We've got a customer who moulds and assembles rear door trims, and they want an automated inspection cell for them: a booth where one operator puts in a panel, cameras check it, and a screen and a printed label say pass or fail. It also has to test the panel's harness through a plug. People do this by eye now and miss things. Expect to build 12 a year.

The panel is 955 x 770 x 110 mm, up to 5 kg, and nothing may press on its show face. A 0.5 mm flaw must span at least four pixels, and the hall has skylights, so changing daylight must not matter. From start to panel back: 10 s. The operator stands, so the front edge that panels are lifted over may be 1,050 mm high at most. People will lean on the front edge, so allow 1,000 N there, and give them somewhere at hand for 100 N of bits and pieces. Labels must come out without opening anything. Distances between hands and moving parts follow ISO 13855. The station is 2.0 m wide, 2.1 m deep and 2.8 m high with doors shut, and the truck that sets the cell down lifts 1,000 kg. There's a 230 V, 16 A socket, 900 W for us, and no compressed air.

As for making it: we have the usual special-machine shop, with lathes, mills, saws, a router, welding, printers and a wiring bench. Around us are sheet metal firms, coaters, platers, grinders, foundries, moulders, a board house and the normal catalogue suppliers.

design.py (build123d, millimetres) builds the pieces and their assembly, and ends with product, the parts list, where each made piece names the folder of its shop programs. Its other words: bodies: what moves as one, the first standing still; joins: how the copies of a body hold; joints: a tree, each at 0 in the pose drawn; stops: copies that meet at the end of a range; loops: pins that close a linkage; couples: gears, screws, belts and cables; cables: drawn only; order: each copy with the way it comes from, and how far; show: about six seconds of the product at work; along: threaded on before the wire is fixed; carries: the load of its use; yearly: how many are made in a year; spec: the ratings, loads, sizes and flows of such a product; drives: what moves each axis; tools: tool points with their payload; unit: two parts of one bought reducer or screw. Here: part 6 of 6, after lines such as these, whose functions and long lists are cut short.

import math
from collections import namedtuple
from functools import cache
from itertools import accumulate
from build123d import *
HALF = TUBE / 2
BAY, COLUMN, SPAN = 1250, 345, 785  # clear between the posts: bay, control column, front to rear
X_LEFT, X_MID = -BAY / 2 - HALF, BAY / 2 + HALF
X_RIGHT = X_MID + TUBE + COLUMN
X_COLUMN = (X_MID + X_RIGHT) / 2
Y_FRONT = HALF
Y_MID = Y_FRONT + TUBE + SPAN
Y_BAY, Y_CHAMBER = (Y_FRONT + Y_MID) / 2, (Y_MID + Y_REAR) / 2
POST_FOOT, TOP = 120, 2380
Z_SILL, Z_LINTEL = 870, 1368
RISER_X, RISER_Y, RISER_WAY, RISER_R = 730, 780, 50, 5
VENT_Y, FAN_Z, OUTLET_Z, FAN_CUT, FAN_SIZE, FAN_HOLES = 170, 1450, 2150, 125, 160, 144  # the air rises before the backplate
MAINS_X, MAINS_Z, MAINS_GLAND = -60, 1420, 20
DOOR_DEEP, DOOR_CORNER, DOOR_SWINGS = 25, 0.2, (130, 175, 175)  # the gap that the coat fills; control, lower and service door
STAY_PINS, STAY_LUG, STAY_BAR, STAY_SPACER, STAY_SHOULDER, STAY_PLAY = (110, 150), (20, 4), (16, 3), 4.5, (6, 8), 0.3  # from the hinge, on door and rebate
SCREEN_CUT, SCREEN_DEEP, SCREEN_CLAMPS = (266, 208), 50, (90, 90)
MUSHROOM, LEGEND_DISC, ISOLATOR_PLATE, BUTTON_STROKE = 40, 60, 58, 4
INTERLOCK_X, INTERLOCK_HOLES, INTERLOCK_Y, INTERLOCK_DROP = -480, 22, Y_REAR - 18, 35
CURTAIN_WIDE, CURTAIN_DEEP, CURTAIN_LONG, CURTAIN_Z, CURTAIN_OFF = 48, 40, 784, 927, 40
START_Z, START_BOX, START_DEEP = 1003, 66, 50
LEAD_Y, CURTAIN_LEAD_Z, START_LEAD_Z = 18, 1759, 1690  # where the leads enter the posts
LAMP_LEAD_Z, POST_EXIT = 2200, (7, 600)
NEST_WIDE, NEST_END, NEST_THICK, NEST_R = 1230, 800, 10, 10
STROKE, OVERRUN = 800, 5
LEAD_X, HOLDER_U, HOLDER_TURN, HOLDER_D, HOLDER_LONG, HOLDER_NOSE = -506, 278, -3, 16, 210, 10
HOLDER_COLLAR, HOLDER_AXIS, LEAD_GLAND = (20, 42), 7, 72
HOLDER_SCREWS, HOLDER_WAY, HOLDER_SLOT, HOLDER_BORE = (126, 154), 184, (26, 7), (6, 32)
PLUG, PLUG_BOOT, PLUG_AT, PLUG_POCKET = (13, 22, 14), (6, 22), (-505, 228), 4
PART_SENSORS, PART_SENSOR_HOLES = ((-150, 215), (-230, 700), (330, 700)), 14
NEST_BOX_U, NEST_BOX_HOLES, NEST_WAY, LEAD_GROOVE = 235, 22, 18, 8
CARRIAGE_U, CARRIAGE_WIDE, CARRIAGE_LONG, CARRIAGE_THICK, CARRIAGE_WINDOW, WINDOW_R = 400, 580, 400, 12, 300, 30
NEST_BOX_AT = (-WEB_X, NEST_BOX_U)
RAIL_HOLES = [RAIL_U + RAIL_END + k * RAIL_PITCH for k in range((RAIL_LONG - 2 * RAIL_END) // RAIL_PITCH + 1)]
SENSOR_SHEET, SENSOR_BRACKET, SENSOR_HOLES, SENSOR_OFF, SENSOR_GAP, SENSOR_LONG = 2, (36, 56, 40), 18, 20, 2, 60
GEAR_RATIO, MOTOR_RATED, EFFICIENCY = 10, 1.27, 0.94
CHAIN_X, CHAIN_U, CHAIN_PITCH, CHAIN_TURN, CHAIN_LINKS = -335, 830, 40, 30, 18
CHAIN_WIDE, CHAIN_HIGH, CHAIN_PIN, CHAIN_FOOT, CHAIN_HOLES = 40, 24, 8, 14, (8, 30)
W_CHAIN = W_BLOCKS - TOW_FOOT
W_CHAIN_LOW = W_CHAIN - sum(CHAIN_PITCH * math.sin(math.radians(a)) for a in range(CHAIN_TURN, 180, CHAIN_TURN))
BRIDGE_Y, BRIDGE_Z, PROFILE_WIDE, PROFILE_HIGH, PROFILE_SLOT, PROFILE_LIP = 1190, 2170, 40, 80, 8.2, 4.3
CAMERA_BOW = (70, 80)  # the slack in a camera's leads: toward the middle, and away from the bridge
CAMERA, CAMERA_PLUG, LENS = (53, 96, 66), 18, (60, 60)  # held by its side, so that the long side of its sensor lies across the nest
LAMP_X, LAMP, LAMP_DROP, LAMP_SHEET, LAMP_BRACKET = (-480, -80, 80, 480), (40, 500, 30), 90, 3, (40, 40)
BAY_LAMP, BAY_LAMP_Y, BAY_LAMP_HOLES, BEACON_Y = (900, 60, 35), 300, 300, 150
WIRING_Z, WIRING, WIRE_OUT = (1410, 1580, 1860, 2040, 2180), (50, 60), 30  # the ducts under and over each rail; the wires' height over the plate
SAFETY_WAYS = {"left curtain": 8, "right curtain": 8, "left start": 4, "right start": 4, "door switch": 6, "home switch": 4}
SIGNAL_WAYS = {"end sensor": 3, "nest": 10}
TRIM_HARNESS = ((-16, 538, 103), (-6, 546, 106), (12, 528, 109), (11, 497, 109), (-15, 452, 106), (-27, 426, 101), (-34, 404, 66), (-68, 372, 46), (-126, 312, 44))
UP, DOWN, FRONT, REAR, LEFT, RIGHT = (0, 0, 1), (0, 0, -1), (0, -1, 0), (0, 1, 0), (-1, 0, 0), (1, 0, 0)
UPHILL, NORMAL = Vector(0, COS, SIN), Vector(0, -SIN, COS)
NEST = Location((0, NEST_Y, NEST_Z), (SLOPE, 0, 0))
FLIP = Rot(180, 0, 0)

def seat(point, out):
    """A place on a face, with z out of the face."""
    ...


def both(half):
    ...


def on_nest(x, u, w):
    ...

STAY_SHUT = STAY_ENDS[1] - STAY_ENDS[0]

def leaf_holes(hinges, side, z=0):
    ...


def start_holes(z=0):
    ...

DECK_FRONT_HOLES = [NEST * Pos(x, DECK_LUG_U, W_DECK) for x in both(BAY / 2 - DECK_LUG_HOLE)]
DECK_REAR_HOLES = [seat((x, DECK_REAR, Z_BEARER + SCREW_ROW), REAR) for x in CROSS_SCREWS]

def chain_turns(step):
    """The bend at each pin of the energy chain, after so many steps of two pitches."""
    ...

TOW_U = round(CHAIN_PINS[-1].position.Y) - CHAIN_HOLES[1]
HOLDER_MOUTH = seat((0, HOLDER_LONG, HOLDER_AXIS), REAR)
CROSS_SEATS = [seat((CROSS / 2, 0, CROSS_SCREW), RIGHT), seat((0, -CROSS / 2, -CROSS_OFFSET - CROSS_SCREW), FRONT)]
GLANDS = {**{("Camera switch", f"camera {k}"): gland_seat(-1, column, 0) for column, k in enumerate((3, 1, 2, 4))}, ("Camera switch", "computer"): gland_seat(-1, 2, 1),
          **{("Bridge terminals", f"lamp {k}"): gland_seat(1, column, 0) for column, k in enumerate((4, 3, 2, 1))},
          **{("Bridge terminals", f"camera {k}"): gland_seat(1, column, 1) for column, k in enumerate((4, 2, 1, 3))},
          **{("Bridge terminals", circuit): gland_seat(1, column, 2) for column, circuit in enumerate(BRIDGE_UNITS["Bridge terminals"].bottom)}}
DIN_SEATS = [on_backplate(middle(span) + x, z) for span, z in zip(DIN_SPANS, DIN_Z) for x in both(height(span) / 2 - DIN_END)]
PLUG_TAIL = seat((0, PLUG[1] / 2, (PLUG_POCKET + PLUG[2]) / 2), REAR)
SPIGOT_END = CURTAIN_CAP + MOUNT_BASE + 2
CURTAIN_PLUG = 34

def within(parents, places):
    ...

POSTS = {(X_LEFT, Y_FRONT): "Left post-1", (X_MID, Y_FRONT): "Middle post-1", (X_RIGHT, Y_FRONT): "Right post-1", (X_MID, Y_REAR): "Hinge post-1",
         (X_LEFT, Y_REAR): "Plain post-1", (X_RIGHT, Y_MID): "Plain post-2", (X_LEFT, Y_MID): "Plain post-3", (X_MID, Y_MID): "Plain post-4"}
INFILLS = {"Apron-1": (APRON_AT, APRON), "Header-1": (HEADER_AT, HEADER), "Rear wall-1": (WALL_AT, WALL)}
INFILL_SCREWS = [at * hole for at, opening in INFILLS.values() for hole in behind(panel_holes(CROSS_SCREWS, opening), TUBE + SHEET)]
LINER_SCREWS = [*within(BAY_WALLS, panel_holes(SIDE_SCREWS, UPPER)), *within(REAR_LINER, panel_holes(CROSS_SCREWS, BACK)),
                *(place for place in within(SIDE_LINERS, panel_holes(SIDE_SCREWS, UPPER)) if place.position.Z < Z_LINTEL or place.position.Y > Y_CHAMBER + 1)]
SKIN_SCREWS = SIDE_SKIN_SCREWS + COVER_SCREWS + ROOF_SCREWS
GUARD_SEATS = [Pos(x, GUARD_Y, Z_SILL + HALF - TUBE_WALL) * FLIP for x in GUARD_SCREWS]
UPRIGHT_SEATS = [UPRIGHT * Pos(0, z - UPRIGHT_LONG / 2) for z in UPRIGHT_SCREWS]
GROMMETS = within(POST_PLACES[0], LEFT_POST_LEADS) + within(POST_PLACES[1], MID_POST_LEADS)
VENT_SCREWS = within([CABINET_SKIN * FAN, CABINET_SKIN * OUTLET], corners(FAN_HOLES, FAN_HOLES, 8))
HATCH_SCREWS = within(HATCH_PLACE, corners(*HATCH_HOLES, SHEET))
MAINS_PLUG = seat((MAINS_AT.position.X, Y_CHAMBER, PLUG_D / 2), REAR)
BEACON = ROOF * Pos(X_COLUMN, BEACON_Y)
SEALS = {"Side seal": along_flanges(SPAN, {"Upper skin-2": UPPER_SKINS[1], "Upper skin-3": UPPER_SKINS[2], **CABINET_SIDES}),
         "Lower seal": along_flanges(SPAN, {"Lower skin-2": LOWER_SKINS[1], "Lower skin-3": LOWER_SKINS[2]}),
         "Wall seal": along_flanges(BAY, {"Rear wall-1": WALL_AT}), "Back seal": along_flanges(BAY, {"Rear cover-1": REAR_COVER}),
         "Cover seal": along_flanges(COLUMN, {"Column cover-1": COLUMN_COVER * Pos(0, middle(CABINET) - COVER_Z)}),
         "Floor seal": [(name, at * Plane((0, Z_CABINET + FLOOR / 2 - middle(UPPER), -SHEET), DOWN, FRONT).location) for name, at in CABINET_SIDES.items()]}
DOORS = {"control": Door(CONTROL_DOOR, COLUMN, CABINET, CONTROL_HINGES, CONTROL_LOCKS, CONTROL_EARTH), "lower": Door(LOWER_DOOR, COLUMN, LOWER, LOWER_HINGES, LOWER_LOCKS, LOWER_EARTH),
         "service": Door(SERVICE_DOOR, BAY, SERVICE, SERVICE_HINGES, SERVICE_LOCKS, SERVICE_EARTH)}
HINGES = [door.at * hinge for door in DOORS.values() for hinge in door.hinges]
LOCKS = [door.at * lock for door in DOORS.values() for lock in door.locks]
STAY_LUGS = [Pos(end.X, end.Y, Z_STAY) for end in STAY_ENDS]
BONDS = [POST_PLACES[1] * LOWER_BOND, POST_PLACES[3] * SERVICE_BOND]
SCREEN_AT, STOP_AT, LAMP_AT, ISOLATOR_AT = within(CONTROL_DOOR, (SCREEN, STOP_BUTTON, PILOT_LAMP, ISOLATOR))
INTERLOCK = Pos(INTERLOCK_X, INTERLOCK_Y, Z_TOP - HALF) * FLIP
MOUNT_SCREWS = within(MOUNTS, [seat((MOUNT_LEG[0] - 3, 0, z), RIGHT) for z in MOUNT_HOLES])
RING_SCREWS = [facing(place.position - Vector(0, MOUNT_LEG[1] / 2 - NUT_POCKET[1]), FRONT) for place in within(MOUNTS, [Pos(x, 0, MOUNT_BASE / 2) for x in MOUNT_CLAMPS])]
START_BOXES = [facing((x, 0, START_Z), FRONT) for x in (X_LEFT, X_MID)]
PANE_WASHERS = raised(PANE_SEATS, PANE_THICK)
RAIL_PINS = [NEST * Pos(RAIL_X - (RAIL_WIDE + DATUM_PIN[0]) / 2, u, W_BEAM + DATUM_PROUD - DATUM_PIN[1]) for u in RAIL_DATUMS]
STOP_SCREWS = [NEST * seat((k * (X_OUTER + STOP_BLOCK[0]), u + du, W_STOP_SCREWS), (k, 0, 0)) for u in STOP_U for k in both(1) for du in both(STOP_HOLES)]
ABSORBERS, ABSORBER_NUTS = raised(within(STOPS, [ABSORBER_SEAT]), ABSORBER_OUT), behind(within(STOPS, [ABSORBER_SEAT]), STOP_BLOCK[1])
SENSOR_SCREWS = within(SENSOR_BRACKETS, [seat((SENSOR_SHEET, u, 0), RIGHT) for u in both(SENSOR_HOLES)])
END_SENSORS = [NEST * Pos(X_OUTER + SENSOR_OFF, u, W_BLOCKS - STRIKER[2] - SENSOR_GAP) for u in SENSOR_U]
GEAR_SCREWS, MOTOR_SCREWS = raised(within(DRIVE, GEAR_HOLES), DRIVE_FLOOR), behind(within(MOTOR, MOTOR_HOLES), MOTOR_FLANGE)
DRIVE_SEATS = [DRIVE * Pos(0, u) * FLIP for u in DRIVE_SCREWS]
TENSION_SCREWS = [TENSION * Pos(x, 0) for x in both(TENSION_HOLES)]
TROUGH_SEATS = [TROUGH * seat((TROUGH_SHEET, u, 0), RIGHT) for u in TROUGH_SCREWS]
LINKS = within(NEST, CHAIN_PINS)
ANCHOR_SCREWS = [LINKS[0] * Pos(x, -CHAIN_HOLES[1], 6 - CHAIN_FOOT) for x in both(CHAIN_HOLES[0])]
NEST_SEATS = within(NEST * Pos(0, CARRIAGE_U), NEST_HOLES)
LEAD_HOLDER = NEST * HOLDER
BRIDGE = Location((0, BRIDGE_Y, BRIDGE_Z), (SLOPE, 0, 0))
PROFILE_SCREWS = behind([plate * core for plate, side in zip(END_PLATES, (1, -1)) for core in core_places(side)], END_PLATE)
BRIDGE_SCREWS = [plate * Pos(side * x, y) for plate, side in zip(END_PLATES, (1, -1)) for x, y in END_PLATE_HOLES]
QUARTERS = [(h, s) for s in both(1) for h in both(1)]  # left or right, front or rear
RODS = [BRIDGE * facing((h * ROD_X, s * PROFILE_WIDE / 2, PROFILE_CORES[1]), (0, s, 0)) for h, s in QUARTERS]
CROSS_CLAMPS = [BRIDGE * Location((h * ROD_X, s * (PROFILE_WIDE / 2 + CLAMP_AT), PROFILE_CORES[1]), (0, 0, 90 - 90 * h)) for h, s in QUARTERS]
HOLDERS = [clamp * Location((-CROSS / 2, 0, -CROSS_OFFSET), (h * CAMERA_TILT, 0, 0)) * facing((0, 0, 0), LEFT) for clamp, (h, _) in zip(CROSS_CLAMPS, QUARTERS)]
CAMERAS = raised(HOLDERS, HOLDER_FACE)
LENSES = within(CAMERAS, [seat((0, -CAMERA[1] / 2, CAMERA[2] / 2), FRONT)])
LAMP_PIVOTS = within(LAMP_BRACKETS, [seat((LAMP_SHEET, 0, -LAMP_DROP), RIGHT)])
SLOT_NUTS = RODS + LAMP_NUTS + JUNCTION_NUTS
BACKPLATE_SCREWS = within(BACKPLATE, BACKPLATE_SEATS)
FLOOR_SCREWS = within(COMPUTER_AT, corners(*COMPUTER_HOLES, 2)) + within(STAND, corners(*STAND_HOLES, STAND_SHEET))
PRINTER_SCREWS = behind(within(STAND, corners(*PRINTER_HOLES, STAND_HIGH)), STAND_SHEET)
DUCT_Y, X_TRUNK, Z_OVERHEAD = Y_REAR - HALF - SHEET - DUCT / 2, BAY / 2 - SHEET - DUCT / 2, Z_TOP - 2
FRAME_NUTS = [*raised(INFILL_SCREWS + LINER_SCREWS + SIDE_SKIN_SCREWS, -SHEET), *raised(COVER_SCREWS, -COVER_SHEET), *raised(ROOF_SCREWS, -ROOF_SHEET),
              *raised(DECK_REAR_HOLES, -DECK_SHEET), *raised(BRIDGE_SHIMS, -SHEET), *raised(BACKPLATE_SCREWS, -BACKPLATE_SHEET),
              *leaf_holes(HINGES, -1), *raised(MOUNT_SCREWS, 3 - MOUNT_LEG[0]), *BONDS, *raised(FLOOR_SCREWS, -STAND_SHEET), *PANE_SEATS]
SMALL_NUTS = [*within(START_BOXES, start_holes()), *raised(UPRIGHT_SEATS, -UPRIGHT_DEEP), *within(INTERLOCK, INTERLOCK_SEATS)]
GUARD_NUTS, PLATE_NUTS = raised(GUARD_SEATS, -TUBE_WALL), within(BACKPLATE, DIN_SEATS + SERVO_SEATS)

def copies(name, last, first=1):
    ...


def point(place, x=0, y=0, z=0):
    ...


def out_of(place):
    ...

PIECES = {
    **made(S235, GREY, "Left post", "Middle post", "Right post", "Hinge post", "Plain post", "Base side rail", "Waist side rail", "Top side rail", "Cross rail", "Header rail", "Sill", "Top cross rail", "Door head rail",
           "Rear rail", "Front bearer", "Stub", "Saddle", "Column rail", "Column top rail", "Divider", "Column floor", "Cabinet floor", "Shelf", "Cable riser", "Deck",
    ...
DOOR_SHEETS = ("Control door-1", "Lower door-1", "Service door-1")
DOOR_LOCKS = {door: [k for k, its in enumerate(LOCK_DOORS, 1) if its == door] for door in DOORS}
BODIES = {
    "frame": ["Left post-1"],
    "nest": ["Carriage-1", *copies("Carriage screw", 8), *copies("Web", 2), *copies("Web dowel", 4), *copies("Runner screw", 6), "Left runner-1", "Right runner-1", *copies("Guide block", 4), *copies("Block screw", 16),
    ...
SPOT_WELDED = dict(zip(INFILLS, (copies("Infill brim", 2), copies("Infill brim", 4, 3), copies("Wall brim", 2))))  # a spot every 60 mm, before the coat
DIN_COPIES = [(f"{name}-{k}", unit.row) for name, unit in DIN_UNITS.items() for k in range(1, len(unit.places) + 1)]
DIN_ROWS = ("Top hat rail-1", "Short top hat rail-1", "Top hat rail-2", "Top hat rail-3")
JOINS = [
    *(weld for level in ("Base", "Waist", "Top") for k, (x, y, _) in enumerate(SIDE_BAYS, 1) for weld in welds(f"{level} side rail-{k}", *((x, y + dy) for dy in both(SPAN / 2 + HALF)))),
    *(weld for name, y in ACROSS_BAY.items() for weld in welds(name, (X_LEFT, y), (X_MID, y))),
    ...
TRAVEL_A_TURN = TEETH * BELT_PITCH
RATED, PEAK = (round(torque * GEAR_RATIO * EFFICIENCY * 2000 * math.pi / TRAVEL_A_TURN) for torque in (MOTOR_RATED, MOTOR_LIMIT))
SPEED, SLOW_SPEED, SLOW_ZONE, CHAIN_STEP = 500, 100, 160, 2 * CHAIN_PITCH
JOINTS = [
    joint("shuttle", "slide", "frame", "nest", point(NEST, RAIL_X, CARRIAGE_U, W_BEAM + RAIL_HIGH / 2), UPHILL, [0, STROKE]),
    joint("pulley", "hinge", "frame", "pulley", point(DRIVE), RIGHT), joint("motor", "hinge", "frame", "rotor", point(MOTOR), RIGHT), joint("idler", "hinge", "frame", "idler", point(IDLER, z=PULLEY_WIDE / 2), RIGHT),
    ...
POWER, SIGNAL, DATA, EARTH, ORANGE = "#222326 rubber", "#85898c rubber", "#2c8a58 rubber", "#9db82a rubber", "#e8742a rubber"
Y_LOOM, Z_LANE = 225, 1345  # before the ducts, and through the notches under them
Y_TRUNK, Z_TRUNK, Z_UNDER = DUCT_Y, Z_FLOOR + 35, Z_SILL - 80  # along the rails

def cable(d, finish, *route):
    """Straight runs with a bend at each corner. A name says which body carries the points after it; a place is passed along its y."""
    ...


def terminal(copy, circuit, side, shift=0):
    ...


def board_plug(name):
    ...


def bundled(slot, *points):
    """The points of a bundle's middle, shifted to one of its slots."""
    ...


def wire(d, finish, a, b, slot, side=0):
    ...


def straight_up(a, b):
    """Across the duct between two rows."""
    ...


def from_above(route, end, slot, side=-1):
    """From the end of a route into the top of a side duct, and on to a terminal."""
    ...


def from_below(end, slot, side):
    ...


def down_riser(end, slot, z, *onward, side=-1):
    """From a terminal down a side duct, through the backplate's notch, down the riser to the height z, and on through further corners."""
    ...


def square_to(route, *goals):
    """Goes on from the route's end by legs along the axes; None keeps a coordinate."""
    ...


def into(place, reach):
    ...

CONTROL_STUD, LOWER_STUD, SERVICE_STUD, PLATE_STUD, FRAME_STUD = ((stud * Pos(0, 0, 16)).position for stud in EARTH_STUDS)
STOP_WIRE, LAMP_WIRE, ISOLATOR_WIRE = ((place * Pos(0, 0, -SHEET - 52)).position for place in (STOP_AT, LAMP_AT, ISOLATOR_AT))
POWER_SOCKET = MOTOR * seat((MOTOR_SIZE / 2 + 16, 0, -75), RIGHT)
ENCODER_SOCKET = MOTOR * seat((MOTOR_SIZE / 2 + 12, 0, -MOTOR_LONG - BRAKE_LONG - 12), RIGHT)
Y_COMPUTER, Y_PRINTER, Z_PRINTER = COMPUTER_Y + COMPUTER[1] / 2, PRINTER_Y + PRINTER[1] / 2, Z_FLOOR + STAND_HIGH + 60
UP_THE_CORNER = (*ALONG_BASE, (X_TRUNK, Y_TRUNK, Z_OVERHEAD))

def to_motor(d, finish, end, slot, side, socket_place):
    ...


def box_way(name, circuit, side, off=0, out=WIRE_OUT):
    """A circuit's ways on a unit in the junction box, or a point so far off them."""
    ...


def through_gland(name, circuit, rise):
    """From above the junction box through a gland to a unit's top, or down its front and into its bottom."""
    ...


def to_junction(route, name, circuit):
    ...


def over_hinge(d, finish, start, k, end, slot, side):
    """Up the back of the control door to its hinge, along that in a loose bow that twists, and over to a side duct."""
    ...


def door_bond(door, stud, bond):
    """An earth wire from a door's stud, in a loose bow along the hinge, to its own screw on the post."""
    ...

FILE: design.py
def curtain_lead(k):
    x, top = k * (BAY / 2 - CURTAIN_OFF), CURTAIN_Z + CURTAIN_LONG + SPIGOT_END + CURTAIN_PLUG
    y, crest = Y_FRONT + LEAD_Y, top + 42
    loop = [(x, y + 18, crest), (x, y, CURTAIN_LEAD_Z)] if k < 0 else [(x + 34, y, crest), (x + 34, y, crest - 24), (x + 2, y, CURTAIN_LEAD_Z)]
    return [(x, Y_FRONT, top), (x, Y_FRONT, crest), *loop]


def start_lead(k):
    x, y, foot = k * (BAY / 2 - 13), Y_FRONT - LEAD_Y, Z_SILL + HALF + 15
    return [(k * X_MID, -START_DEEP / 2, START_Z - START_BOX / 2 - 12), (k * X_MID, -START_DEEP / 2, foot), (x, -8, foot), (x, y, START_Z), (x, y, START_LEAD_Z)]


def down_left_post(lead, dx, end, slot):
    """Into the left post and down it, across behind the apron, along the partition, and up the riser."""
    x, (*home, foot) = X_LEFT + POST_EXIT[0] + dx, down_riser(end, slot, POST_EXIT[1])
    return [*square_to(lead, (x, None, None)), *square_to([(x, Y_FRONT - 10, POST_EXIT[1])], (None, 110 - 2 * dx, None), (X_TRUNK + 2 * dx, None, None), (None, foot.Y, None), (foot.X, None, None)), *home[::-1]]


def on_slope(*points):
    return [on_nest(*p) for p in points]


def on_holder(*points):
    return [(LEAD_HOLDER * Pos(*p)).position for p in points]


def on_bridge(*points):
    return [(BRIDGE * Pos(*p)).position for p in points]


def camera_cable(k, d, finish, off, reach, name, rise):
    """From a socket on a camera's back, in a loose bow that lets it slide, pan and tilt, and over the bridge into the junction box."""
    away, socket_point = into(CAMERAS[k - 1] * seat((0, CAMERA[1] / 2 + 10, CAMERA[2] / 2 - off), REAR), reach)
    h, s = QUARTERS[k - 1]
    return cable(d, finish, f"camera {k}", socket_point, away, "frame", away + Vector(-h * CAMERA_BOW[0], s * CAMERA_BOW[1], 0), *through_gland(name, f"camera {k}", rise))


def lamp_cable(k):
    """From a lamp's back along the front of the bridge, and over it into the junction box."""
    onward = through_gland("Bridge terminals", f"lamp {k}", 15)
    (x, _, top), start, y, z = (BRIDGE.inverse() * Pos(onward[0])).position, LAMP_X[k - 1], -PROFILE_WIDE / 2 - 3, 6 * k - 54
    route = dict.fromkeys([(start, y, LAMP[2] / 2 - PROFILE_HIGH / 2 - LAMP_DROP), (start, y, z), (round(x), y, z), (x, y, top)])
    return cable(4, POWER, *on_bridge(*route), *onward)


def mains(circuit, side=-1):
    return terminal("Mains terminals-1", circuit, side)


def fused(circuit):
    return terminal("Fuse terminals-1", circuit, 1)


def field(circuit, side=1):
    return terminal("Safety terminals-1" if circuit in SAFETY_WAYS else "Signal terminals-1", circuit, side)


X_BOX, U_BOX = NEST_BOX_AT
W_LEAD, LEAD_TIP = -NEST_THICK - LEAD_GROOVE + 2.5, HOLDER_LONG + LEAD_GLAND
LEAD_LOOP = [Location(at, (0, 0, turn)) for at, turn in (((6, LEAD_TIP + 12, 14), -90), ((12, LEAD_TIP - 6, 18), 184), ((15, HOLDER_WAY, 13), 180), ((12, 60, 9), 176), ((5, 15, 7), 170))]
UNDER_BEARER = on_nest(CHAIN_X, 700, W_CHAIN_LOW - 20)
SENSOR_TAILS = [into(sensor * Pos(0, 0, -SENSOR_LONG) * FLIP, 150) for sensor in END_SENSORS]

# Rail 230 V, 16 A: plug, gland, mains terminals, isolator, main breaker; breaker 1, filter, contactors 1 and 2 in series, servo drive; breaker 2, power supply, computer and printer.
# Rail 24 V, 10 A, of which 8 A are drawn: power supply, fuse terminals; from there PLC, safety controller, drive logic and brake, strobe board, screen, bay lamp, PoE switch and the cameras' exposure outputs.
# 230 V has the lowest row and terminals of its own; the safety circuits and the other 24 V signals have theirs in the top row, 550 mm from them.
# Earth: from the mains terminals to the studs of backplate and frame, and from the other ends of the earth terminals to filter, power supply and servo drive;
# each door by a wire of its own, each panel by its serrated screws, the motor by a core of its cable.
# Motor (2.8 A, 5.6 A at its limit) and brake (24 V, 0.3 A): the servo drive's motor and brake outputs, orange cable of 4 x 0.75 + 2 x 0.5 mm2. Encoder: its encoder socket, green cable.
# Stop button, and through the safety terminals both curtain bars, both start buttons, door switch and home switch: inputs of the safety controller.
# Its status outputs tell the PLC of start, curtain, door, stop button and home.
# Stop button, curtain or door switch makes the drive brake, take its torque off and let the brake fall; stop button and door switch also drop both contactors.
# The home switch proves the drive's safe position in every cycle, and with it the slow zone.
# End sensor, and through the energy chain the part sensors and the test lead: through the signal terminals to inputs of the PLC. Pilot lamp, beacon, fan and camera trigger: its outputs.
# Cameras: the PoE switch in the junction box, and on to the computer; their plugs are crimped on behind the glands. The PLC triggers them; each one's exposure output switches 24 V to a channel of the strobe board, and that fires its lamp bar (0.6 A).
CABLES = [
    cable(9, POWER, *square_to([MAINS_PLUG.position], (None, Y_MID + 130, None), (None, None, MAINS_Z), (None, Y_BAY, None), (from_below(mains("supply"), 10, 1)[-1].X, None, None),
                               (None, None, from_below(mains("supply"), 10, 1)[-1].Z)), *from_below(mains("supply"), 10, 1)[::-1]),
    over_hinge(6, POWER, ISOLATOR_WIRE + Vector(8, 0, 0), 0, mains("supply", 1), 6, 1),
    over_hinge(6, POWER, ISOLATOR_WIRE - Vector(8, 0, 0), 1, terminal("Main breaker-1", "line", 1), 2, 1),
    wire(5, POWER, terminal("Main breaker-1", "load", -1, -5), terminal("Breaker-2", "line", -1), 5),
    wire(5, POWER, terminal("Main breaker-1", "load", -1, 5), terminal("Breaker-1", "line", -1), 12),
    wire(5, POWER, terminal("Breaker-1", "load", 1), terminal("Mains filter-1", "line", -1), 1, 1),
    wire(5, POWER, terminal("Mains filter-1", "load", 1), terminal("Contactor-1", "line", -1), 8),
    wire(4, POWER, terminal("Contactor-1", "load", -1), terminal("Contactor-2", "line", -1), 9),
    wire(5, POWER, terminal("Contactor-2", "load", -1), terminal("Servo drive-1", "line", -1), 8),
    wire(5, POWER, terminal("Breaker-2", "load", 1, -9), terminal("Power supply-1", "line", -1), 12),
    wire(5, POWER, terminal("Breaker-2", "load", 1, 9), mains("computer", 1), 13),
    wire(5, POWER, terminal("Breaker-2", "load", 1), mains("printer", 1), 14),
    cable(4, EARTH, *square_to(mains("plate earth").lead, (None, None, PLATE_STUD.Z)), PLATE_STUD),
    cable(4, EARTH, *square_to(mains("frame earth").lead, (None, None, Z_LANE + 15), (FRAME_STUD.X, FRAME_STUD.Y, None)), FRAME_STUD),
    wire(4, EARTH, mains("door earth"), terminal("Mains filter-1", "earth", -1), 7),
    wire(4, EARTH, mains("frame earth", 1), terminal("Power supply-1", "earth", -1), 19),
    wire(4, EARTH, mains("plate earth", 1), terminal("Servo drive-1", "earth", -1), 15),
    over_hinge(4, EARTH, CONTROL_STUD, 2, mains("door earth", 1), 11, 1),
    door_bond("lower", LOWER_STUD, BONDS[0]), door_bond("service", SERVICE_STUD, BONDS[1]),

    wire(5, SIGNAL, terminal("Power supply-1", "24 V", 1), terminal("Fuse terminals-1", "feed", -1), 2),
    wire(4, SIGNAL, fused("safety controller"), terminal("Safety controller-1", "supply", -1), 5, -1),
    wire(4, SIGNAL, fused("PLC"), terminal("PLC-1", "supply", 1), 7),
    wire(4, SIGNAL, fused("drive"), terminal("Servo drive-1", "supply", 1), 16, -1),
    wire(4, SIGNAL, fused("strobe board"), board_plug("supply"), 3, -1),
    *(straight_up(terminal("Safety controller-1" if circuit in SAFETY_WAYS else "PLC-1", circuit, 1), field(circuit, -1)) for circuit in (*SAFETY_WAYS, *SIGNAL_WAYS)),
    *(wire(3, SIGNAL, terminal("Safety controller-1", f"contactor {k}", -1), terminal(f"Contactor-{k}", "coil and mirror", 1), slot) for k, slot in ((1, 8), (2, 9))),
    wire(4, SIGNAL, terminal("Safety controller-1", "drive", -1), terminal("Servo drive-1", "safety", 1), 7),
    wire(4, SIGNAL, terminal("Safety controller-1", "status", -1), terminal("PLC-1", "status", -1), 6),
    wire(5, DATA, terminal("PLC-1", "drive", -1), terminal("Servo drive-1", "PLC", 1), 12),
    over_hinge(4, SIGNAL, STOP_WIRE, 3, terminal("Safety controller-1", "stop button", -1), 15, -1),
    over_hinge(4, SIGNAL, LAMP_WIRE, 4, terminal("PLC-1", "pilot lamp", 1), 19, -1),
    over_hinge(6, DATA, (SCREEN_AT * Pos(-40, 60, -SCREEN_DEEP)).position, 5, terminal("PLC-1", "screen", -1), 14, -1),
    over_hinge(4, SIGNAL, (SCREEN_AT * Pos(-20, 60, -SCREEN_DEEP)).position, 6, fused("screen"), 17, -1),
    cable(4, SIGNAL, *from_above(square_to([(BEACON * Pos(0, 0, -16)).position], (None, None, 2310)), terminal("PLC-1", "beacon", 1), 10)),
    cable(4, SIGNAL, *from_above(square_to([(X_RIGHT, VENT_Y, FAN_Z + FAN_CUT / 2 - 0.5)], (None, None, 2243)), terminal("PLC-1", "fan", 1), 11)),
    cable(4, SIGNAL, *from_above(square_to([(BAY_LAMP[0] / 2, BAY_LAMP_Y, TOP - 18)], (X_TRUNK, None, None), (None, None, LAMP_LEAD_Z), (None, Y_FRONT + LEAD_Y, None), (X_MID + 50, None, None),
                                           (None, 160, 2236)), fused("bay lamp"), 18)),

    cable(4, "#d8382a rubber", *from_above(square_to(curtain_lead(1), (X_MID + 48, None, None), (None, 180, None), (None, None, 2222)), field("right curtain"), 2)),
    cable(4, SIGNAL, *from_above(square_to([*start_lead(1), (X_MID - 12, Y_FRONT - LEAD_Y, START_LEAD_Z), (X_MID + 12, Y_FRONT + LEAD_Y, START_LEAD_Z)], (X_MID + 55, None, None), (None, 180, None),
                                           (None, None, 2229)), field("right start"), 9)),
    cable(4, "#d8382a rubber", *down_left_post(curtain_lead(-1), -3, field("left curtain"), 0)),
    cable(4, SIGNAL, *down_left_post(start_lead(-1), 3, field("left start"), 4)),
    to_motor(8, ORANGE, terminal("Servo drive-1", "motor", -1), 5, 1, POWER_SOCKET),
    to_motor(6, DATA, terminal("Servo drive-1", "encoder", 1), 10, -1, ENCODER_SOCKET),
    cable(4, SIGNAL, *square_to(down_riser(field("home switch"), 1, Z_UNDER - 30), (SENSOR_TAILS[0][0].X, None, None)), *SENSOR_TAILS[0]),
    cable(4, SIGNAL, *square_to(down_riser(field("end sensor"), 12, Z_UNDER), (X_TRUNK, None, None), (None, SENSOR_TAILS[1][0].Y, None), (None, None, SENSOR_TAILS[1][0].Z)), *SENSOR_TAILS[1]),
    cable(6, SIGNAL, *square_to(down_riser(field("nest"), 8, Z_UNDER), (X_TRUNK - 20, None, None), (None, UNDER_BEARER.Y, None), (None, None, UNDER_BEARER.Z)), UNDER_BEARER, LINKS[0] * Pos(0, -CHAIN_HOLES[1]),
          *(item for k, link in enumerate(LINKS[:-1], 1) for item in (f"link {k}", link * Pos(0, CHAIN_PITCH / 2))),
          "nest", LINKS[-1] * Pos(0, CHAIN_HOLES[1]), *on_slope((CHAIN_X, TOW_U - 35, W_CHAIN), (X_BOX + 2, U_BOX, W_CHAIN - 12), (X_BOX + 2, U_BOX, 0))),
    cable(3, SIGNAL, "nest", *on_slope(*square_to([(X_BOX + 30, U_BOX + 10, 4)], (PART_SENSORS[0][0], None, None), (None, PART_SENSORS[0][1] + 10, None)))),
    *(cable(3, SIGNAL, "nest", *on_slope(*square_to([(X_BOX + dx, U_BOX + 20, 4)], (None, 480 - dx, None), (x, None, None), (None, u - 10, None)))) for dx, (x, u) in zip(both(10), PART_SENSORS[1:])),
    cable(3.5, POWER, "nest", *on_slope((X_BOX - 4, U_BOX, 0), (X_BOX - 4, U_BOX, W_LEAD)),
          *on_holder((0, U_BOX - HOLDER_U, W_LEAD), (0, HOLDER_WAY - 17, W_LEAD), (0, HOLDER_WAY + 8, HOLDER_AXIS), (0, LEAD_TIP, HOLDER_AXIS)), *within(LEAD_HOLDER, LEAD_LOOP),
          NEST * Pos(*PLUG_AT, -PLUG_POCKET) * Location((PLUG_TAIL * Pos(0, 0, PLUG_BOOT[1])).position, (0, 0, 180))),
    cable(3, POWER, "nest", *on_slope(*TRIM_HARNESS)),

    cable(6, POWER, *square_to(down_riser(mains("computer"), 15, Z_TRUNK, side=1), (X_COLUMN - 40, None, None), (None, Y_COMPUTER, None))),
    cable(6, DATA, *square_to(down_riser(terminal("PLC-1", "computer", -1), 11, Z_TRUNK), (X_COLUMN - 20, None, None), (None, Y_COMPUTER, None))),
    cable(5, POWER, *square_to(down_riser(mains("printer"), 3, Z_PRINTER, side=1), (X_COLUMN - 40, None, None), (None, Y_PRINTER, None))),
    cable(4, DATA, *square_to([(X_COLUMN + 40, Y_PRINTER, Z_PRINTER)], (None, Y_COMPUTER + 40, None), (None, None, Z_TRUNK), (None, Y_COMPUTER, None))),
    cable(5, SIGNAL, *square_to(down_riser(field("door switch"), 13, Z_TRUNK, *UP_THE_CORNER), (INTERLOCK_X + 150, None, None), (None, None, TOP - 90)), *into(INTERLOCK * seat((30, 0, 30), RIGHT), 30)),
    cable(5, POWER, *to_junction(down_riser(fused("cameras"), 2, Z_TRUNK, *UP_THE_CORNER), "Bridge terminals", "supply")),
    cable(5, POWER, *to_junction(down_riser(board_plug("lamps"), 6, Z_TRUNK, *UP_THE_CORNER), "Bridge terminals", "lamps")),
    cable(4, SIGNAL, *to_junction(down_riser(board_plug("triggers"), 7, Z_TRUNK, *UP_THE_CORNER), "Bridge terminals", "exposures")),
    cable(4, SIGNAL, *to_junction(down_riser(terminal("PLC-1", "trigger", 1), 9, Z_TRUNK, *UP_THE_CORNER), "Bridge terminals", "trigger")),
    cable(6, DATA, *to_junction([(X_COLUMN + 10, Y_COMPUTER, Z_TRUNK - 5.5), *bundled(14, (X_COLUMN + 4.5, RISER_Y, Z_TRUNK), *UP_THE_CORNER)], "Camera switch", "computer")),
    *(camera_cable(k, 6, DATA, 0, 60, "Camera switch", 60) for k in range(1, 5)), *(camera_cable(k, 3, SIGNAL, CAMERA_PLUG, 40, "Bridge terminals", 34) for k in range(1, 5)),
    *(lamp_cable(k) for k in range(1, 5)),
    cable(2, POWER, *(box_way("Bridge terminals", "switch", 1, off) for off in (0, 14)), *(box_way("Camera switch", "supply", 1, off) for off in (10, 0))),
]


# ---------------------------------------------------------------- order of assembly
def put(names, way, travel=150):
    return {"put": [names] if isinstance(names, str) else [*names], "from": [*way], "travel": travel}


def moved(names, *moves):
    return {"put": [names] if isinstance(names, str) else [*names], "path": [[round(v, 3) for v in move] for move in moves]}


def straight(name, places, travel=30, first=1):
    """Screws and the like, each along its own axis; those that come the same way share a step."""
    ways = {}
    for k, place in enumerate(places, first):
        ways.setdefault(out_of(place), []).append(f"{name}-{k}")
    return [put(names, way, travel) for way, names in ways.items()]


def group(name, *steps):
    first = steps[0] if isinstance(steps[0], list) else [steps[0]]
    return {"group": name, "steps": [{"put": first}, *steps[1:]]}


def door_steps(k, door):
    out = Vector(out_of(DOORS[door].at))
    return [*(step for n in DOOR_LOCKS[door] for step in (put([f"Lock housing-{n}", f"Lock spindle-{n}"], out, 80), put(f"Panel nut-{n}", -out, 80))),
            put(copies("Clinch nut", 4 * k, 4 * k - 3), -out, 40), put(f"Earth stud-{k}", out, 40), *(put(f"{name}-{k}", -out, 40) for name in ("Toothed washer", "Earth nut"))]


def sealed(sheet, *steps):
    """A sheet gets its brims, if it has any, and then its foam strips on the bench."""
    brims = [put(SPOT_WELDED[sheet], REAR, 40)] if sheet in SPOT_WELDED else []
    return group(sheet, sheet, *brims, *(put(f"{name}-{k}", place.x_axis.direction, 30) for name, strips in SEALS.items() for k, (its, place) in enumerate(strips, 1) if its == sheet), *steps)


def stop_steps(k):
    end, n, out, side = "Lower" if k < 3 else "Upper", 2 - k % 2, Vector(out_of(ABSORBERS[k - 1])), Vector(out_of(STOP_SCREWS[2 * k - 1]))
    return [group(f"stop {k}", f"Stop block-{k}", put([f"{end} absorber-{n}", f"{end} plunger-{n}"], out, 120), put(f"Absorber nut-{k}", -out, 40)),
            moved(f"@stop {k}", side * 20, NORMAL * 100), put(copies("Stop screw", 2 * k, 2 * k - 1), side, 60)]


def runner_steps(k, name, *steps):
    """A runner gets all that hangs on it on the bench; its blocks then run on to the rail from the top, down to the lower stop."""
    return [group(f"web {k}", f"Web-{k}", put(copies("Web dowel", 2 * k, 2 * k - 1), NORMAL, 40)),
            group(f"runner {k}", name, put(f"Striker dowel-{k}", -NORMAL, 30), *steps, put([*copies("Guide block", 2 * k, 2 * k - 1), f"Striker-{k}"], -NORMAL, 60),
                  put([*copies("Block screw", 8 * k, 8 * k - 7), *copies("Striker screw", 2 * k, 2 * k - 1)], NORMAL, 30), put(f"@web {k}", NORMAL, 40), put(copies("Runner screw", 3 * k, 3 * k - 2), -NORMAL, 40)),
            put(f"@runner {k}", UPHILL, 1800)]


def camera_steps(k):
    out, side = out_of(RODS[k - 1]), Vector(out_of(HOLDERS[k - 1]))
    return [group(f"camera {k}", f"Camera holder-{k}", put(f"Camera-{k}", side), put(copies("Camera screw", 4 * k, 4 * k - 3), -side, 50), put(f"Lens-{k}", out_of(LENSES[k - 1]), 30)),
            put(f"Rod collar-{k}", out), put(f"Camera rod-{k}", out), put(f"Cross clamp-{k}", out, 300), put(f"Rod cap-{k}", out), put(f"Cap screw-{k}", out, 30),
            put(f"@camera {k}", side, 60), put(f"Rod cap-{k + 4}", -side, 30), put(f"Cap screw-{k + 4}", -side, 30)]


ALOFT, OUT_FRONT, THROUGH_SIDE = (0, 0, TOP), (0, -1200, 0), ((0, 100, 0), (600, 0, 0))
CAM_WAYS = {"control": THROUGH_SIDE, "lower": THROUGH_SIDE, "service": ((0, -150, 0), ALOFT)}
ORDER = [
    {"put": [*POSTS.values()]}, put(copies("Foot plate", 6), DOWN),
    put(copies("Base side rail", 5), DOWN), put(["Cross rail-1", "Cross rail-2", "Rear rail-1", *copies("Column rail", 2)], DOWN), put("Column floor-1", UP, TOP),

    put(copies("Waist side rail", 5), UP, TOP), put("Partition-1", UP, TOP), put("Front bearer-1", DOWN, 300), put(["Sill-1", "Cross rail-3", "Rear rail-2", *copies("Column rail", 4, 3)], UP, TOP),
    put(copies("Stub", 2), UP, TOP), put(copies("Saddle", 6), UP, TOP), put("Shelf-1", UP, TOP), put("Cable riser-1", UP, TOP),
    put([*copies("Divider", 2), "Cross rail-4", "Header rail-1"], UP, TOP), put("Cabinet floor-1", UP, TOP), put(copies("Top side rail", 5), UP),
    put([*copies("Top cross rail", 2), "Door head rail-1", *copies("Column top rail", 2)], UP), put("Plate bearer-1", DOWN, 80),
    put(copies("Floor pan", 2), DOWN), put(copies("Deck lug", 2), NORMAL, 100), *(put(copies(f"{name.title()} rebate", 2), out_of(door.at), 60) for name, door in DOORS.items()),
    put(copies("Column rebate", 4), FRONT, 60), put(copies("Bay rebate", 2), REAR, 60), put("Stay lug-2", UP, 40),
    put("Earth stud-5", DOWN, 40), put(copies("Foot nut", 6), DOWN), put(copies("Levelling foot", 6), DOWN, 200), put("Toothed washer-5", UP, 40), put("Earth nut-5", UP, 40),
    *straight("Frame nut", FRAME_NUTS, 20), *straight("Small frame nut", SMALL_NUTS, 20), put("Upper edge guard-1", UP, 30), put("Lower edge guard-1", DOWN, 30),
    *straight("Bond screw", BONDS),
    *straight("Small grommet", GROMMETS), put("Large grommet-1", REAR, 30), group("guard", "Sill guard-1", *straight("Guard nut", GUARD_NUTS)), put("@guard", UP),
    *straight("Guard screw", GUARD_SEATS, 100),

    *(step for sheet in INFILLS for step in (sealed(sheet), moved(f"@{sheet}", (0, 70, 0), ALOFT))), *straight("Infill screw", INFILL_SCREWS),
    moved("Rear liner-1", (0, -200, 0), ALOFT), moved(["Bay wall-1", "Side liner-1"], (40, 0, 0), ALOFT), sealed("Bay wall-2"), *(moved(name, (-40, 0, 0), ALOFT) for name in ("@Bay wall-2", "Side liner-2")),
    *straight("Liner screw", LINER_SCREWS), moved(["Motor duct-1", "Head duct-1"], (0, -100, 0), ALOFT), moved("Corner duct-1", (-100, -100, 0), ALOFT), put("Wall sign-1", FRONT, 1000),

    put(copies("Saddle dowel", 2), NORMAL, 30), put(copies("Thick shim", 6), NORMAL, 30), put(copies("Thin shim", 6), NORMAL, 30), group("beam 1", "Left beam-1", put(copies("Stop dowel", 4), LEFT, 30)),
    group("beam 2", "Right beam-1", put(copies("Stop dowel", 8, 5), RIGHT, 30), put(copies("Rail pin", len(RAIL_PINS)), NORMAL, 30)),
    *(step for k in (1, 2) for step in (
        moved(f"@beam {k}", NORMAL * 20, UPHILL * 1900), *(put(copies(name, 6)[k - 1::2], NORMAL, 60) for name in ("Saddle washer", "Saddle screw")), moved(f"Guide rail-{k}", NORMAL * 20, UPHILL * 1800),
        moved(copies("Rail screw", k * len(RAIL_HOLES), (k - 1) * len(RAIL_HOLES) + 1), NORMAL * 30, UPHILL * 1800), *stop_steps(k))),
    put(copies("Sensor bracket", 2), NORMAL, 100), *straight("Bracket screw", SENSOR_SCREWS),
    put(copies("Sensor nut", 2), NORMAL, 100), put(["Home switch-1", "End sensor-1"], NORMAL, 100), moved(copies("Sensor nut", 4, 3), NORMAL * -60, (0, 0, -600), (-1300, 0, 0)),
    group("idler", "Idler-1", put(["Bearing inner ring-1", "Bearing outer ring-1"], RIGHT), put("Idler spacer-1", LEFT), put(["Bearing inner ring-2", "Bearing outer ring-2"], LEFT),
          put("Idler axle-1", RIGHT), put("Idler slide-1", RIGHT), put("Axle washer-1", LEFT), put("Axle screw-1", LEFT)),
    put(["@idler"], NORMAL, 200), put(copies("Washer", 2), LEFT, 60), put(copies("Slide screw", 2), LEFT, 60), put("Tension block-1", NORMAL), *straight("Tension block screw", TENSION_SCREWS, 40),
    *runner_steps(1, "Left runner-1"),
    *runner_steps(2, "Right runner-1", put([*copies("Block pin", 4), "Belt block-1"], -NORMAL, 40), put(copies("Belt block screw", 2), NORMAL, 30), put("Clamp plate-1", -NORMAL, 30), put(copies("Belt screw", 4), NORMAL, 50)),
    *stop_steps(3), *stop_steps(4),
    group("reducer", ["Reducer housing-1", "Reducer output-1", "Reducer input-1"], put("Shaft key-1", -NORMAL, 60)),
    group("pulley", "Drive pulley-1", put(["Hub inner ring-1", "Hub outer ring-1"], LEFT, 30), put(["Hub inner ring-2", "Hub outer ring-2"], RIGHT, 30)),
    group("drive", "Drive block-1", put(copies("Drive dowel", 2), RIGHT, 30), put("@reducer", LEFT), *straight("Reducer screw", GEAR_SCREWS, 70), put("@pulley", RIGHT, 90), put("Bearing cheek-1", RIGHT, 40),
          put(copies("Cheek screw", 2), RIGHT, 40), put(["Motor stator-1", "Motor rotor-1", "Motor brake-1", "Motor encoder-1"], LEFT), *straight("Motor screw", MOTOR_SCREWS, 200), put("Hub screw-1", UPHILL, 50)),
    moved("@drive", (-15, 0, 0), NORMAL * 600), *straight("Drive screw", DRIVE_SEATS, 100),
    {"put": ["Timing belt-1"], "in_place": "threaded"}, put("Jack screw-1", -UPHILL, 60),
    moved("Chain trough-1", (200, 0, 0), (0, 100, 0), ALOFT), *straight("Trough screw", TROUGH_SEATS), put("Chain anchor-1", NORMAL, 250), *straight("Anchor screw", ANCHOR_SCREWS), put(copies("Anchor nut", 2), -NORMAL, 30),
    *({"put": [link], "in_place": "opened"} for link in (*copies("Chain link", CHAIN_LINKS), "Chain driver-1")),
    moved(copies("Tow screw", 2), NORMAL * -60, (0, 0, -400), (-1300, 0, 0)),
    group("deck", "Deck-1", put(["Deck stiffener-1", *copies("Hatch nut", 4)], -NORMAL, 40)), moved("@deck", (0, 0, 152), OUT_FRONT), *straight("Deck screw", DECK_FRONT_HOLES + DECK_REAR_HOLES),
    put("Hatch-1", NORMAL), *straight("Hatch screw", HATCH_SCREWS),
    group("carriage", "Carriage-1", put(["Round pin-1", "Diamond pin-1"], NORMAL)), moved("@carriage", NORMAL * 80, OUT_FRONT), put(copies("Carriage screw", 8), NORMAL, 60),
    group("holder", "Lead holder-1", put(copies("Holder insert", 2), -NORMAL, 20), *(put(name, out_of(LEAD_HOLDER * HOLDER_MOUTH), 20) for name in ("Gland insert-1", "Lead gland-1"))),
    group("nest", "Nest plate-1", put(copies("Locator dowel", 6), NORMAL, 30),
          put([*copies("Short locator", 3), *copies("Tall locator", 3), *copies("Part sensor", 3), "Nest box-1", "Identity plate-1"], NORMAL), put("@holder", NORMAL),
          put([*copies("Locator screw", 6), *copies("Holder screw", 2)], -NORMAL), put(copies("Sensor screw", 8), NORMAL), put("Test plug-1", NORMAL)),
    moved("@nest", NORMAL * 20, (0, -60, 70), OUT_FRONT), *straight("Nest screw", NEST_SEATS),

    group("junction", "Junction box-1", put([*copies("Box rail nut", 2), *copies("Cover nut", 4)], -UPHILL, 8), put(copies("Box gland", len(GLANDS)), NORMAL, 30), put(copies("Box gland nut", len(GLANDS)), -NORMAL, 30),
          put("Box rail-1", UPHILL), put(copies("Box rail screw", 2), UPHILL, 100), put("Camera switch-1", RIGHT), put("Bridge terminals-1", LEFT)),
    group("bridge", "Bridge profile-1", *(put(f"Slot nut-{k}", (math.copysign(1, nut_place.position.X), 0, 0), 700) for k, nut_place in sorted(enumerate(SLOT_NUTS, 1), key=lambda item: abs(item[1].position.X))),
          put("Left end plate-1", LEFT), put("Right end plate-1", RIGHT), *straight("Profile screw", PROFILE_SCREWS),
          *(step for k in range(1, 5) for step in camera_steps(k)), *straight("Clamp screw", within(CROSS_CLAMPS, CROSS_SEATS), 40),
          put("@junction", UPHILL), put(copies("Box screw", 2), UPHILL, 110), put("Junction cover-1", UPHILL), put(copies("Cover screw", 4), UPHILL, 30),
          *(group(f"lamp {k}", f"Lamp bracket-{k}", put([f"Lamp bar-{k}", f"Lamp diffuser-{k}"], -Vector(out_of(pivot))), put(f"Lamp screw-{k}", out_of(pivot))) for k, pivot in enumerate(LAMP_PIVOTS, 1)),
          *(put(f"@lamp {k}", -NORMAL) for k in range(1, 5)), put(copies("Washer", 6, 3), -NORMAL, 30), put(copies("Slot screw", 4), -NORMAL, 30)),
    put("@bridge", UP, 500), put(copies("Large washer", len(LOCKS) + 4, len(LOCKS) + 1), UP, 80), *straight("Bridge screw", BRIDGE_SCREWS),

    group("backplate", "Backplate-1", put([*copies("Standoff", 4), "Earth stud-4"], REAR), *straight("Plate nut", PLATE_NUTS),
          put([*DIN_ROWS, "Strobe board-1", "Toothed washer-4"], FRONT), put([*copies("Top hat screw", len(DIN_SEATS)), *copies("Board screw", 4), "Earth nut-4"], FRONT),
          *(put(name, RIGHT, 350) for name, _ in DIN_COPIES), put(["Servo drive-1", *copies("Level duct", len(WIRING_Z))], FRONT, 200), put([*copies("Servo screw", 2), *copies("Side duct", 2)], FRONT, 200)),
    moved("@backplate", (0, -5, 5), (600, 0, 0)), *straight("Backplate screw", BACKPLATE_SCREWS, 20), *(put(f"{name.title()} gasket-1", out_of(door.at), 60) for name, door in DOORS.items()),
    group("control door", "Control door-1", put("Stay lug-1", REAR, 40), *door_steps(1, "control"), put(["Touch screen-1", "Screen glass-1", "Screen frame-1"], FRONT),
          put(copies("Screen clamp", 4), REAR), put(copies("Screen screw", 4), REAR),
          put(["Stop base-1", "Stop head-1", "Stop key-1"], FRONT), put(["Pilot lamp-1", "Pilot lens-1"], FRONT), put(["Isolator base-1", "Isolator face-1", "Isolator knob-1"], FRONT),
          put(["Stop contacts-1", "Pilot holder-1", "Isolator contacts-1"], REAR), put("Door sign-1", FRONT)),
    group("lower door", "Lower door-1", *door_steps(2, "lower")),
    put("Interlock switch-1", DOWN, 60), moved(copies("Interlock screw", 2), (0, 0, -80), (0, 200, 0)),
    group("service door", "Service door-1", put(copies("Door stiffener", 2), FRONT, 40), *door_steps(3, "service"), put("Interlock actuator-1", FRONT), put([*copies("Actuator screw", 2), "Door handle-1"], REAR),
          put(copies("Handle screw", 2), FRONT, 30)),
    put("@control door", FRONT), put("@lower door", FRONT), put("@service door", REAR),
    *(put([f"Post leaf-{k}", f"Door leaf-{k}"], out_of(hinge)) for k, hinge in enumerate(HINGES, 1)),
    *straight("Post leaf screw", leaf_holes(HINGES, -1)), *straight("Door leaf screw", leaf_holes(HINGES, 1)),
    *(moved([f"{name}-{n}" for n in locks], *CAM_WAYS[door]) for door, locks in DOOR_LOCKS.items() for name in ("Lock cam", "Large washer", "Lock washer", "Cam screw")),
    put(copies("Stay spacer", 2), UP, 15), moved("Door stay-1", (0, 0, 15), *THROUGH_SIDE), put(copies("Stay screw", 2), UP, 20),
    moved("Computer-1", (0, 0, 10), (500, 0, 0)), *straight("Floor screw", FLOOR_SCREWS[:4]),
    group("printer", "Label printer-1", put(copies("Printer leg", 2), DOWN), *straight("Printer screw", PRINTER_SCREWS)),
    moved("@printer", (0, 0, 10), (0, 50, 0), (500, 0, 0)), *straight("Floor screw", FLOOR_SCREWS[4:], first=5),

    group("roof", "Roof-1", put("Bay lamp-1", DOWN), put(copies("Bay lamp screw", 2), UP), put(["Beacon base-1", "Green beacon-1", "Red beacon-1"], UP), put(f"Panel nut-{len(LOCKS) + 1}", DOWN)), put("@roof", UP),
    sealed("Column cover-1", put("Mains gland-1", REAR), put("Gland nut-1", FRONT)), put("@Column cover-1", REAR, 1000), put("Mains plug-1", RIGHT, 400),
    sealed("Cabinet skin-1", put(["Filter fan-1", "Outlet filter-1"], RIGHT), *straight("Vent screw", VENT_SCREWS), put(copies("Vent nut", 8), LEFT, 30)), put("@Cabinet skin-1", RIGHT),
    *(step for sheet, way in (("Rear cover-1", REAR), ("Upper skin-2", LEFT), ("Upper skin-3", RIGHT), ("Lower skin-2", LEFT), ("Lower skin-3", RIGHT)) for step in (sealed(sheet), put(f"@{sheet}", way, 40))),
    put(["Upper skin-1", "Lower skin-1"], LEFT, 40), put("Lower skin-4", RIGHT, 40), *straight("Skin screw", SKIN_SCREWS),
    put("Slotted upright-1", FRONT), *straight("Upright screw", UPRIGHT_SEATS),
    *(group(f"clip {k}", f"Curtain mount-{k}", put(copies("Ring nut", 2 * k, 2 * k - 1), REAR, 20)) for k in range(1, 5)),
    *(put(f"@clip {k}", FRONT) for k in (1, 2)), *straight("Mount screw", MOUNT_SCREWS[:4]),
    *(moved([f"Curtain bar-{k}", f"Curtain window-{k}", *copies("Curtain cap", 2 * k, 2 * k - 1)], (0, 0, 40), (0, -200, 0)) for k in (1, 2)),
    *(moved(f"@clip {k}", (0, 0, 15), (0, -200, 0)) for k in (3, 4)), *straight("Mount screw", MOUNT_SCREWS[4:], first=5), put(copies("Curtain plug", 2), UP, 30),
    *straight("Ring screw", RING_SCREWS),
    put("Curtain pane-1", FRONT), *straight("Large washer", PANE_WASHERS, first=len(LOCKS) + 5), *straight("Pane screw", PANE_WASHERS),
    *(put([f"Start box-{k}", f"Start button-{k}"], FRONT) for k in (1, 2)), *straight("Start box screw", within(START_BOXES, start_holes()), 70),
    moved(["Trim panel-1", "Trim roll-1", "Trim cup-1", "Trim plug-1"], NORMAL * 90, (0, -60, 0), OUT_FRONT),
]


# ---------------------------------------------------------------- one cycle, after the harness test: start, run in, inspect, run out
def run_to(step, last):
    bends = {f"chain {k + 1}": now - drawn for k, (now, drawn) in enumerate(zip(chain_turns(step), chain_turns(0))) if 0 < k < CHAIN_LINKS - 1}
    speed = SLOW_SPEED if max(step, last) * CHAIN_STEP <= SLOW_ZONE else SPEED
    return {"move": {"shuttle": step * CHAIN_STEP, **bends}, "seconds": CHAIN_STEP / speed, "steady": True}


STEPS = STROKE // CHAIN_STEP
SHOW = [{"move": {"left start": BUTTON_STROKE, "right start": BUTTON_STROKE}, "seconds": 0.3}, *(run_to(step + 1, step) for step in range(STEPS)),
        {"move": {"left start": 0, "right start": 0}, "light": True, "seconds": 0.7}, *(run_to(step - 1, step) for step in range(STEPS, 0, -1))]

product = {
    "name": "Door trim panel inspection cell",
    "yearly": 12,
    "pieces": PIECES,
    "bodies": BODIES,
    "joins": JOINS,
    "joints": JOINTS,
    "loops": [{"between": [f"link {CHAIN_LINKS}", "nest"], "at": point(LINKS[-1]), "axis": [*RIGHT]},
              {"between": ["stay", "frame"], "type": "slot", "at": point(STAY_LUGS[1], z=STAY_SPACER), "axis": [*UP], "along": [*STAY_SHUT.normalized()]}],
    "stops": [*({"joint": f"{door} door", "at": 0, "between": [sheet, f"{door.title()} gasket-1"]} for door, sheet in zip(DOORS, DOOR_SHEETS)),
              {"joint": "control door", "at": DOOR_SWINGS[0], "between": ["Door stay-1", "Stay screw-2"]}],
    "couples": [{"follows": "pulley", "drive": "shuttle", "ratio": -360 / TRAVEL_A_TURN, "between": ["Drive pulley-1", "Clamp plate-1"], "belt": "Timing belt-1"},
                {"follows": "idler", "drive": "pulley", "between": ["Idler-1", "Drive pulley-1"], "belt": "Timing belt-1"},
                {"follows": "motor", "drive": "pulley", "ratio": GEAR_RATIO, "between": ["Reducer input-1", "Reducer output-1"], "unit": True}],
    "drives": [{"joint": "shuttle", "by": ["Motor stator-1", "Motor rotor-1"], "rated": RATED, "peak": PEAK, "speed": SPEED, "brake": True}],
    "tools": [{"on": "Nest plate-1", "at": point(NEST, 0, CARRIAGE_U), "payload_kg": 5}],
    "carries": [{"on": ["Nest plate-1"], "newtons": 50}, {"on": ["Shelf-1"], "newtons": 100}],
    "cables": CABLES,
    "order": ORDER,
    "show": SHOW,
    "spec": {"grams": 830000, "volts": 230, "watts": 900},
}
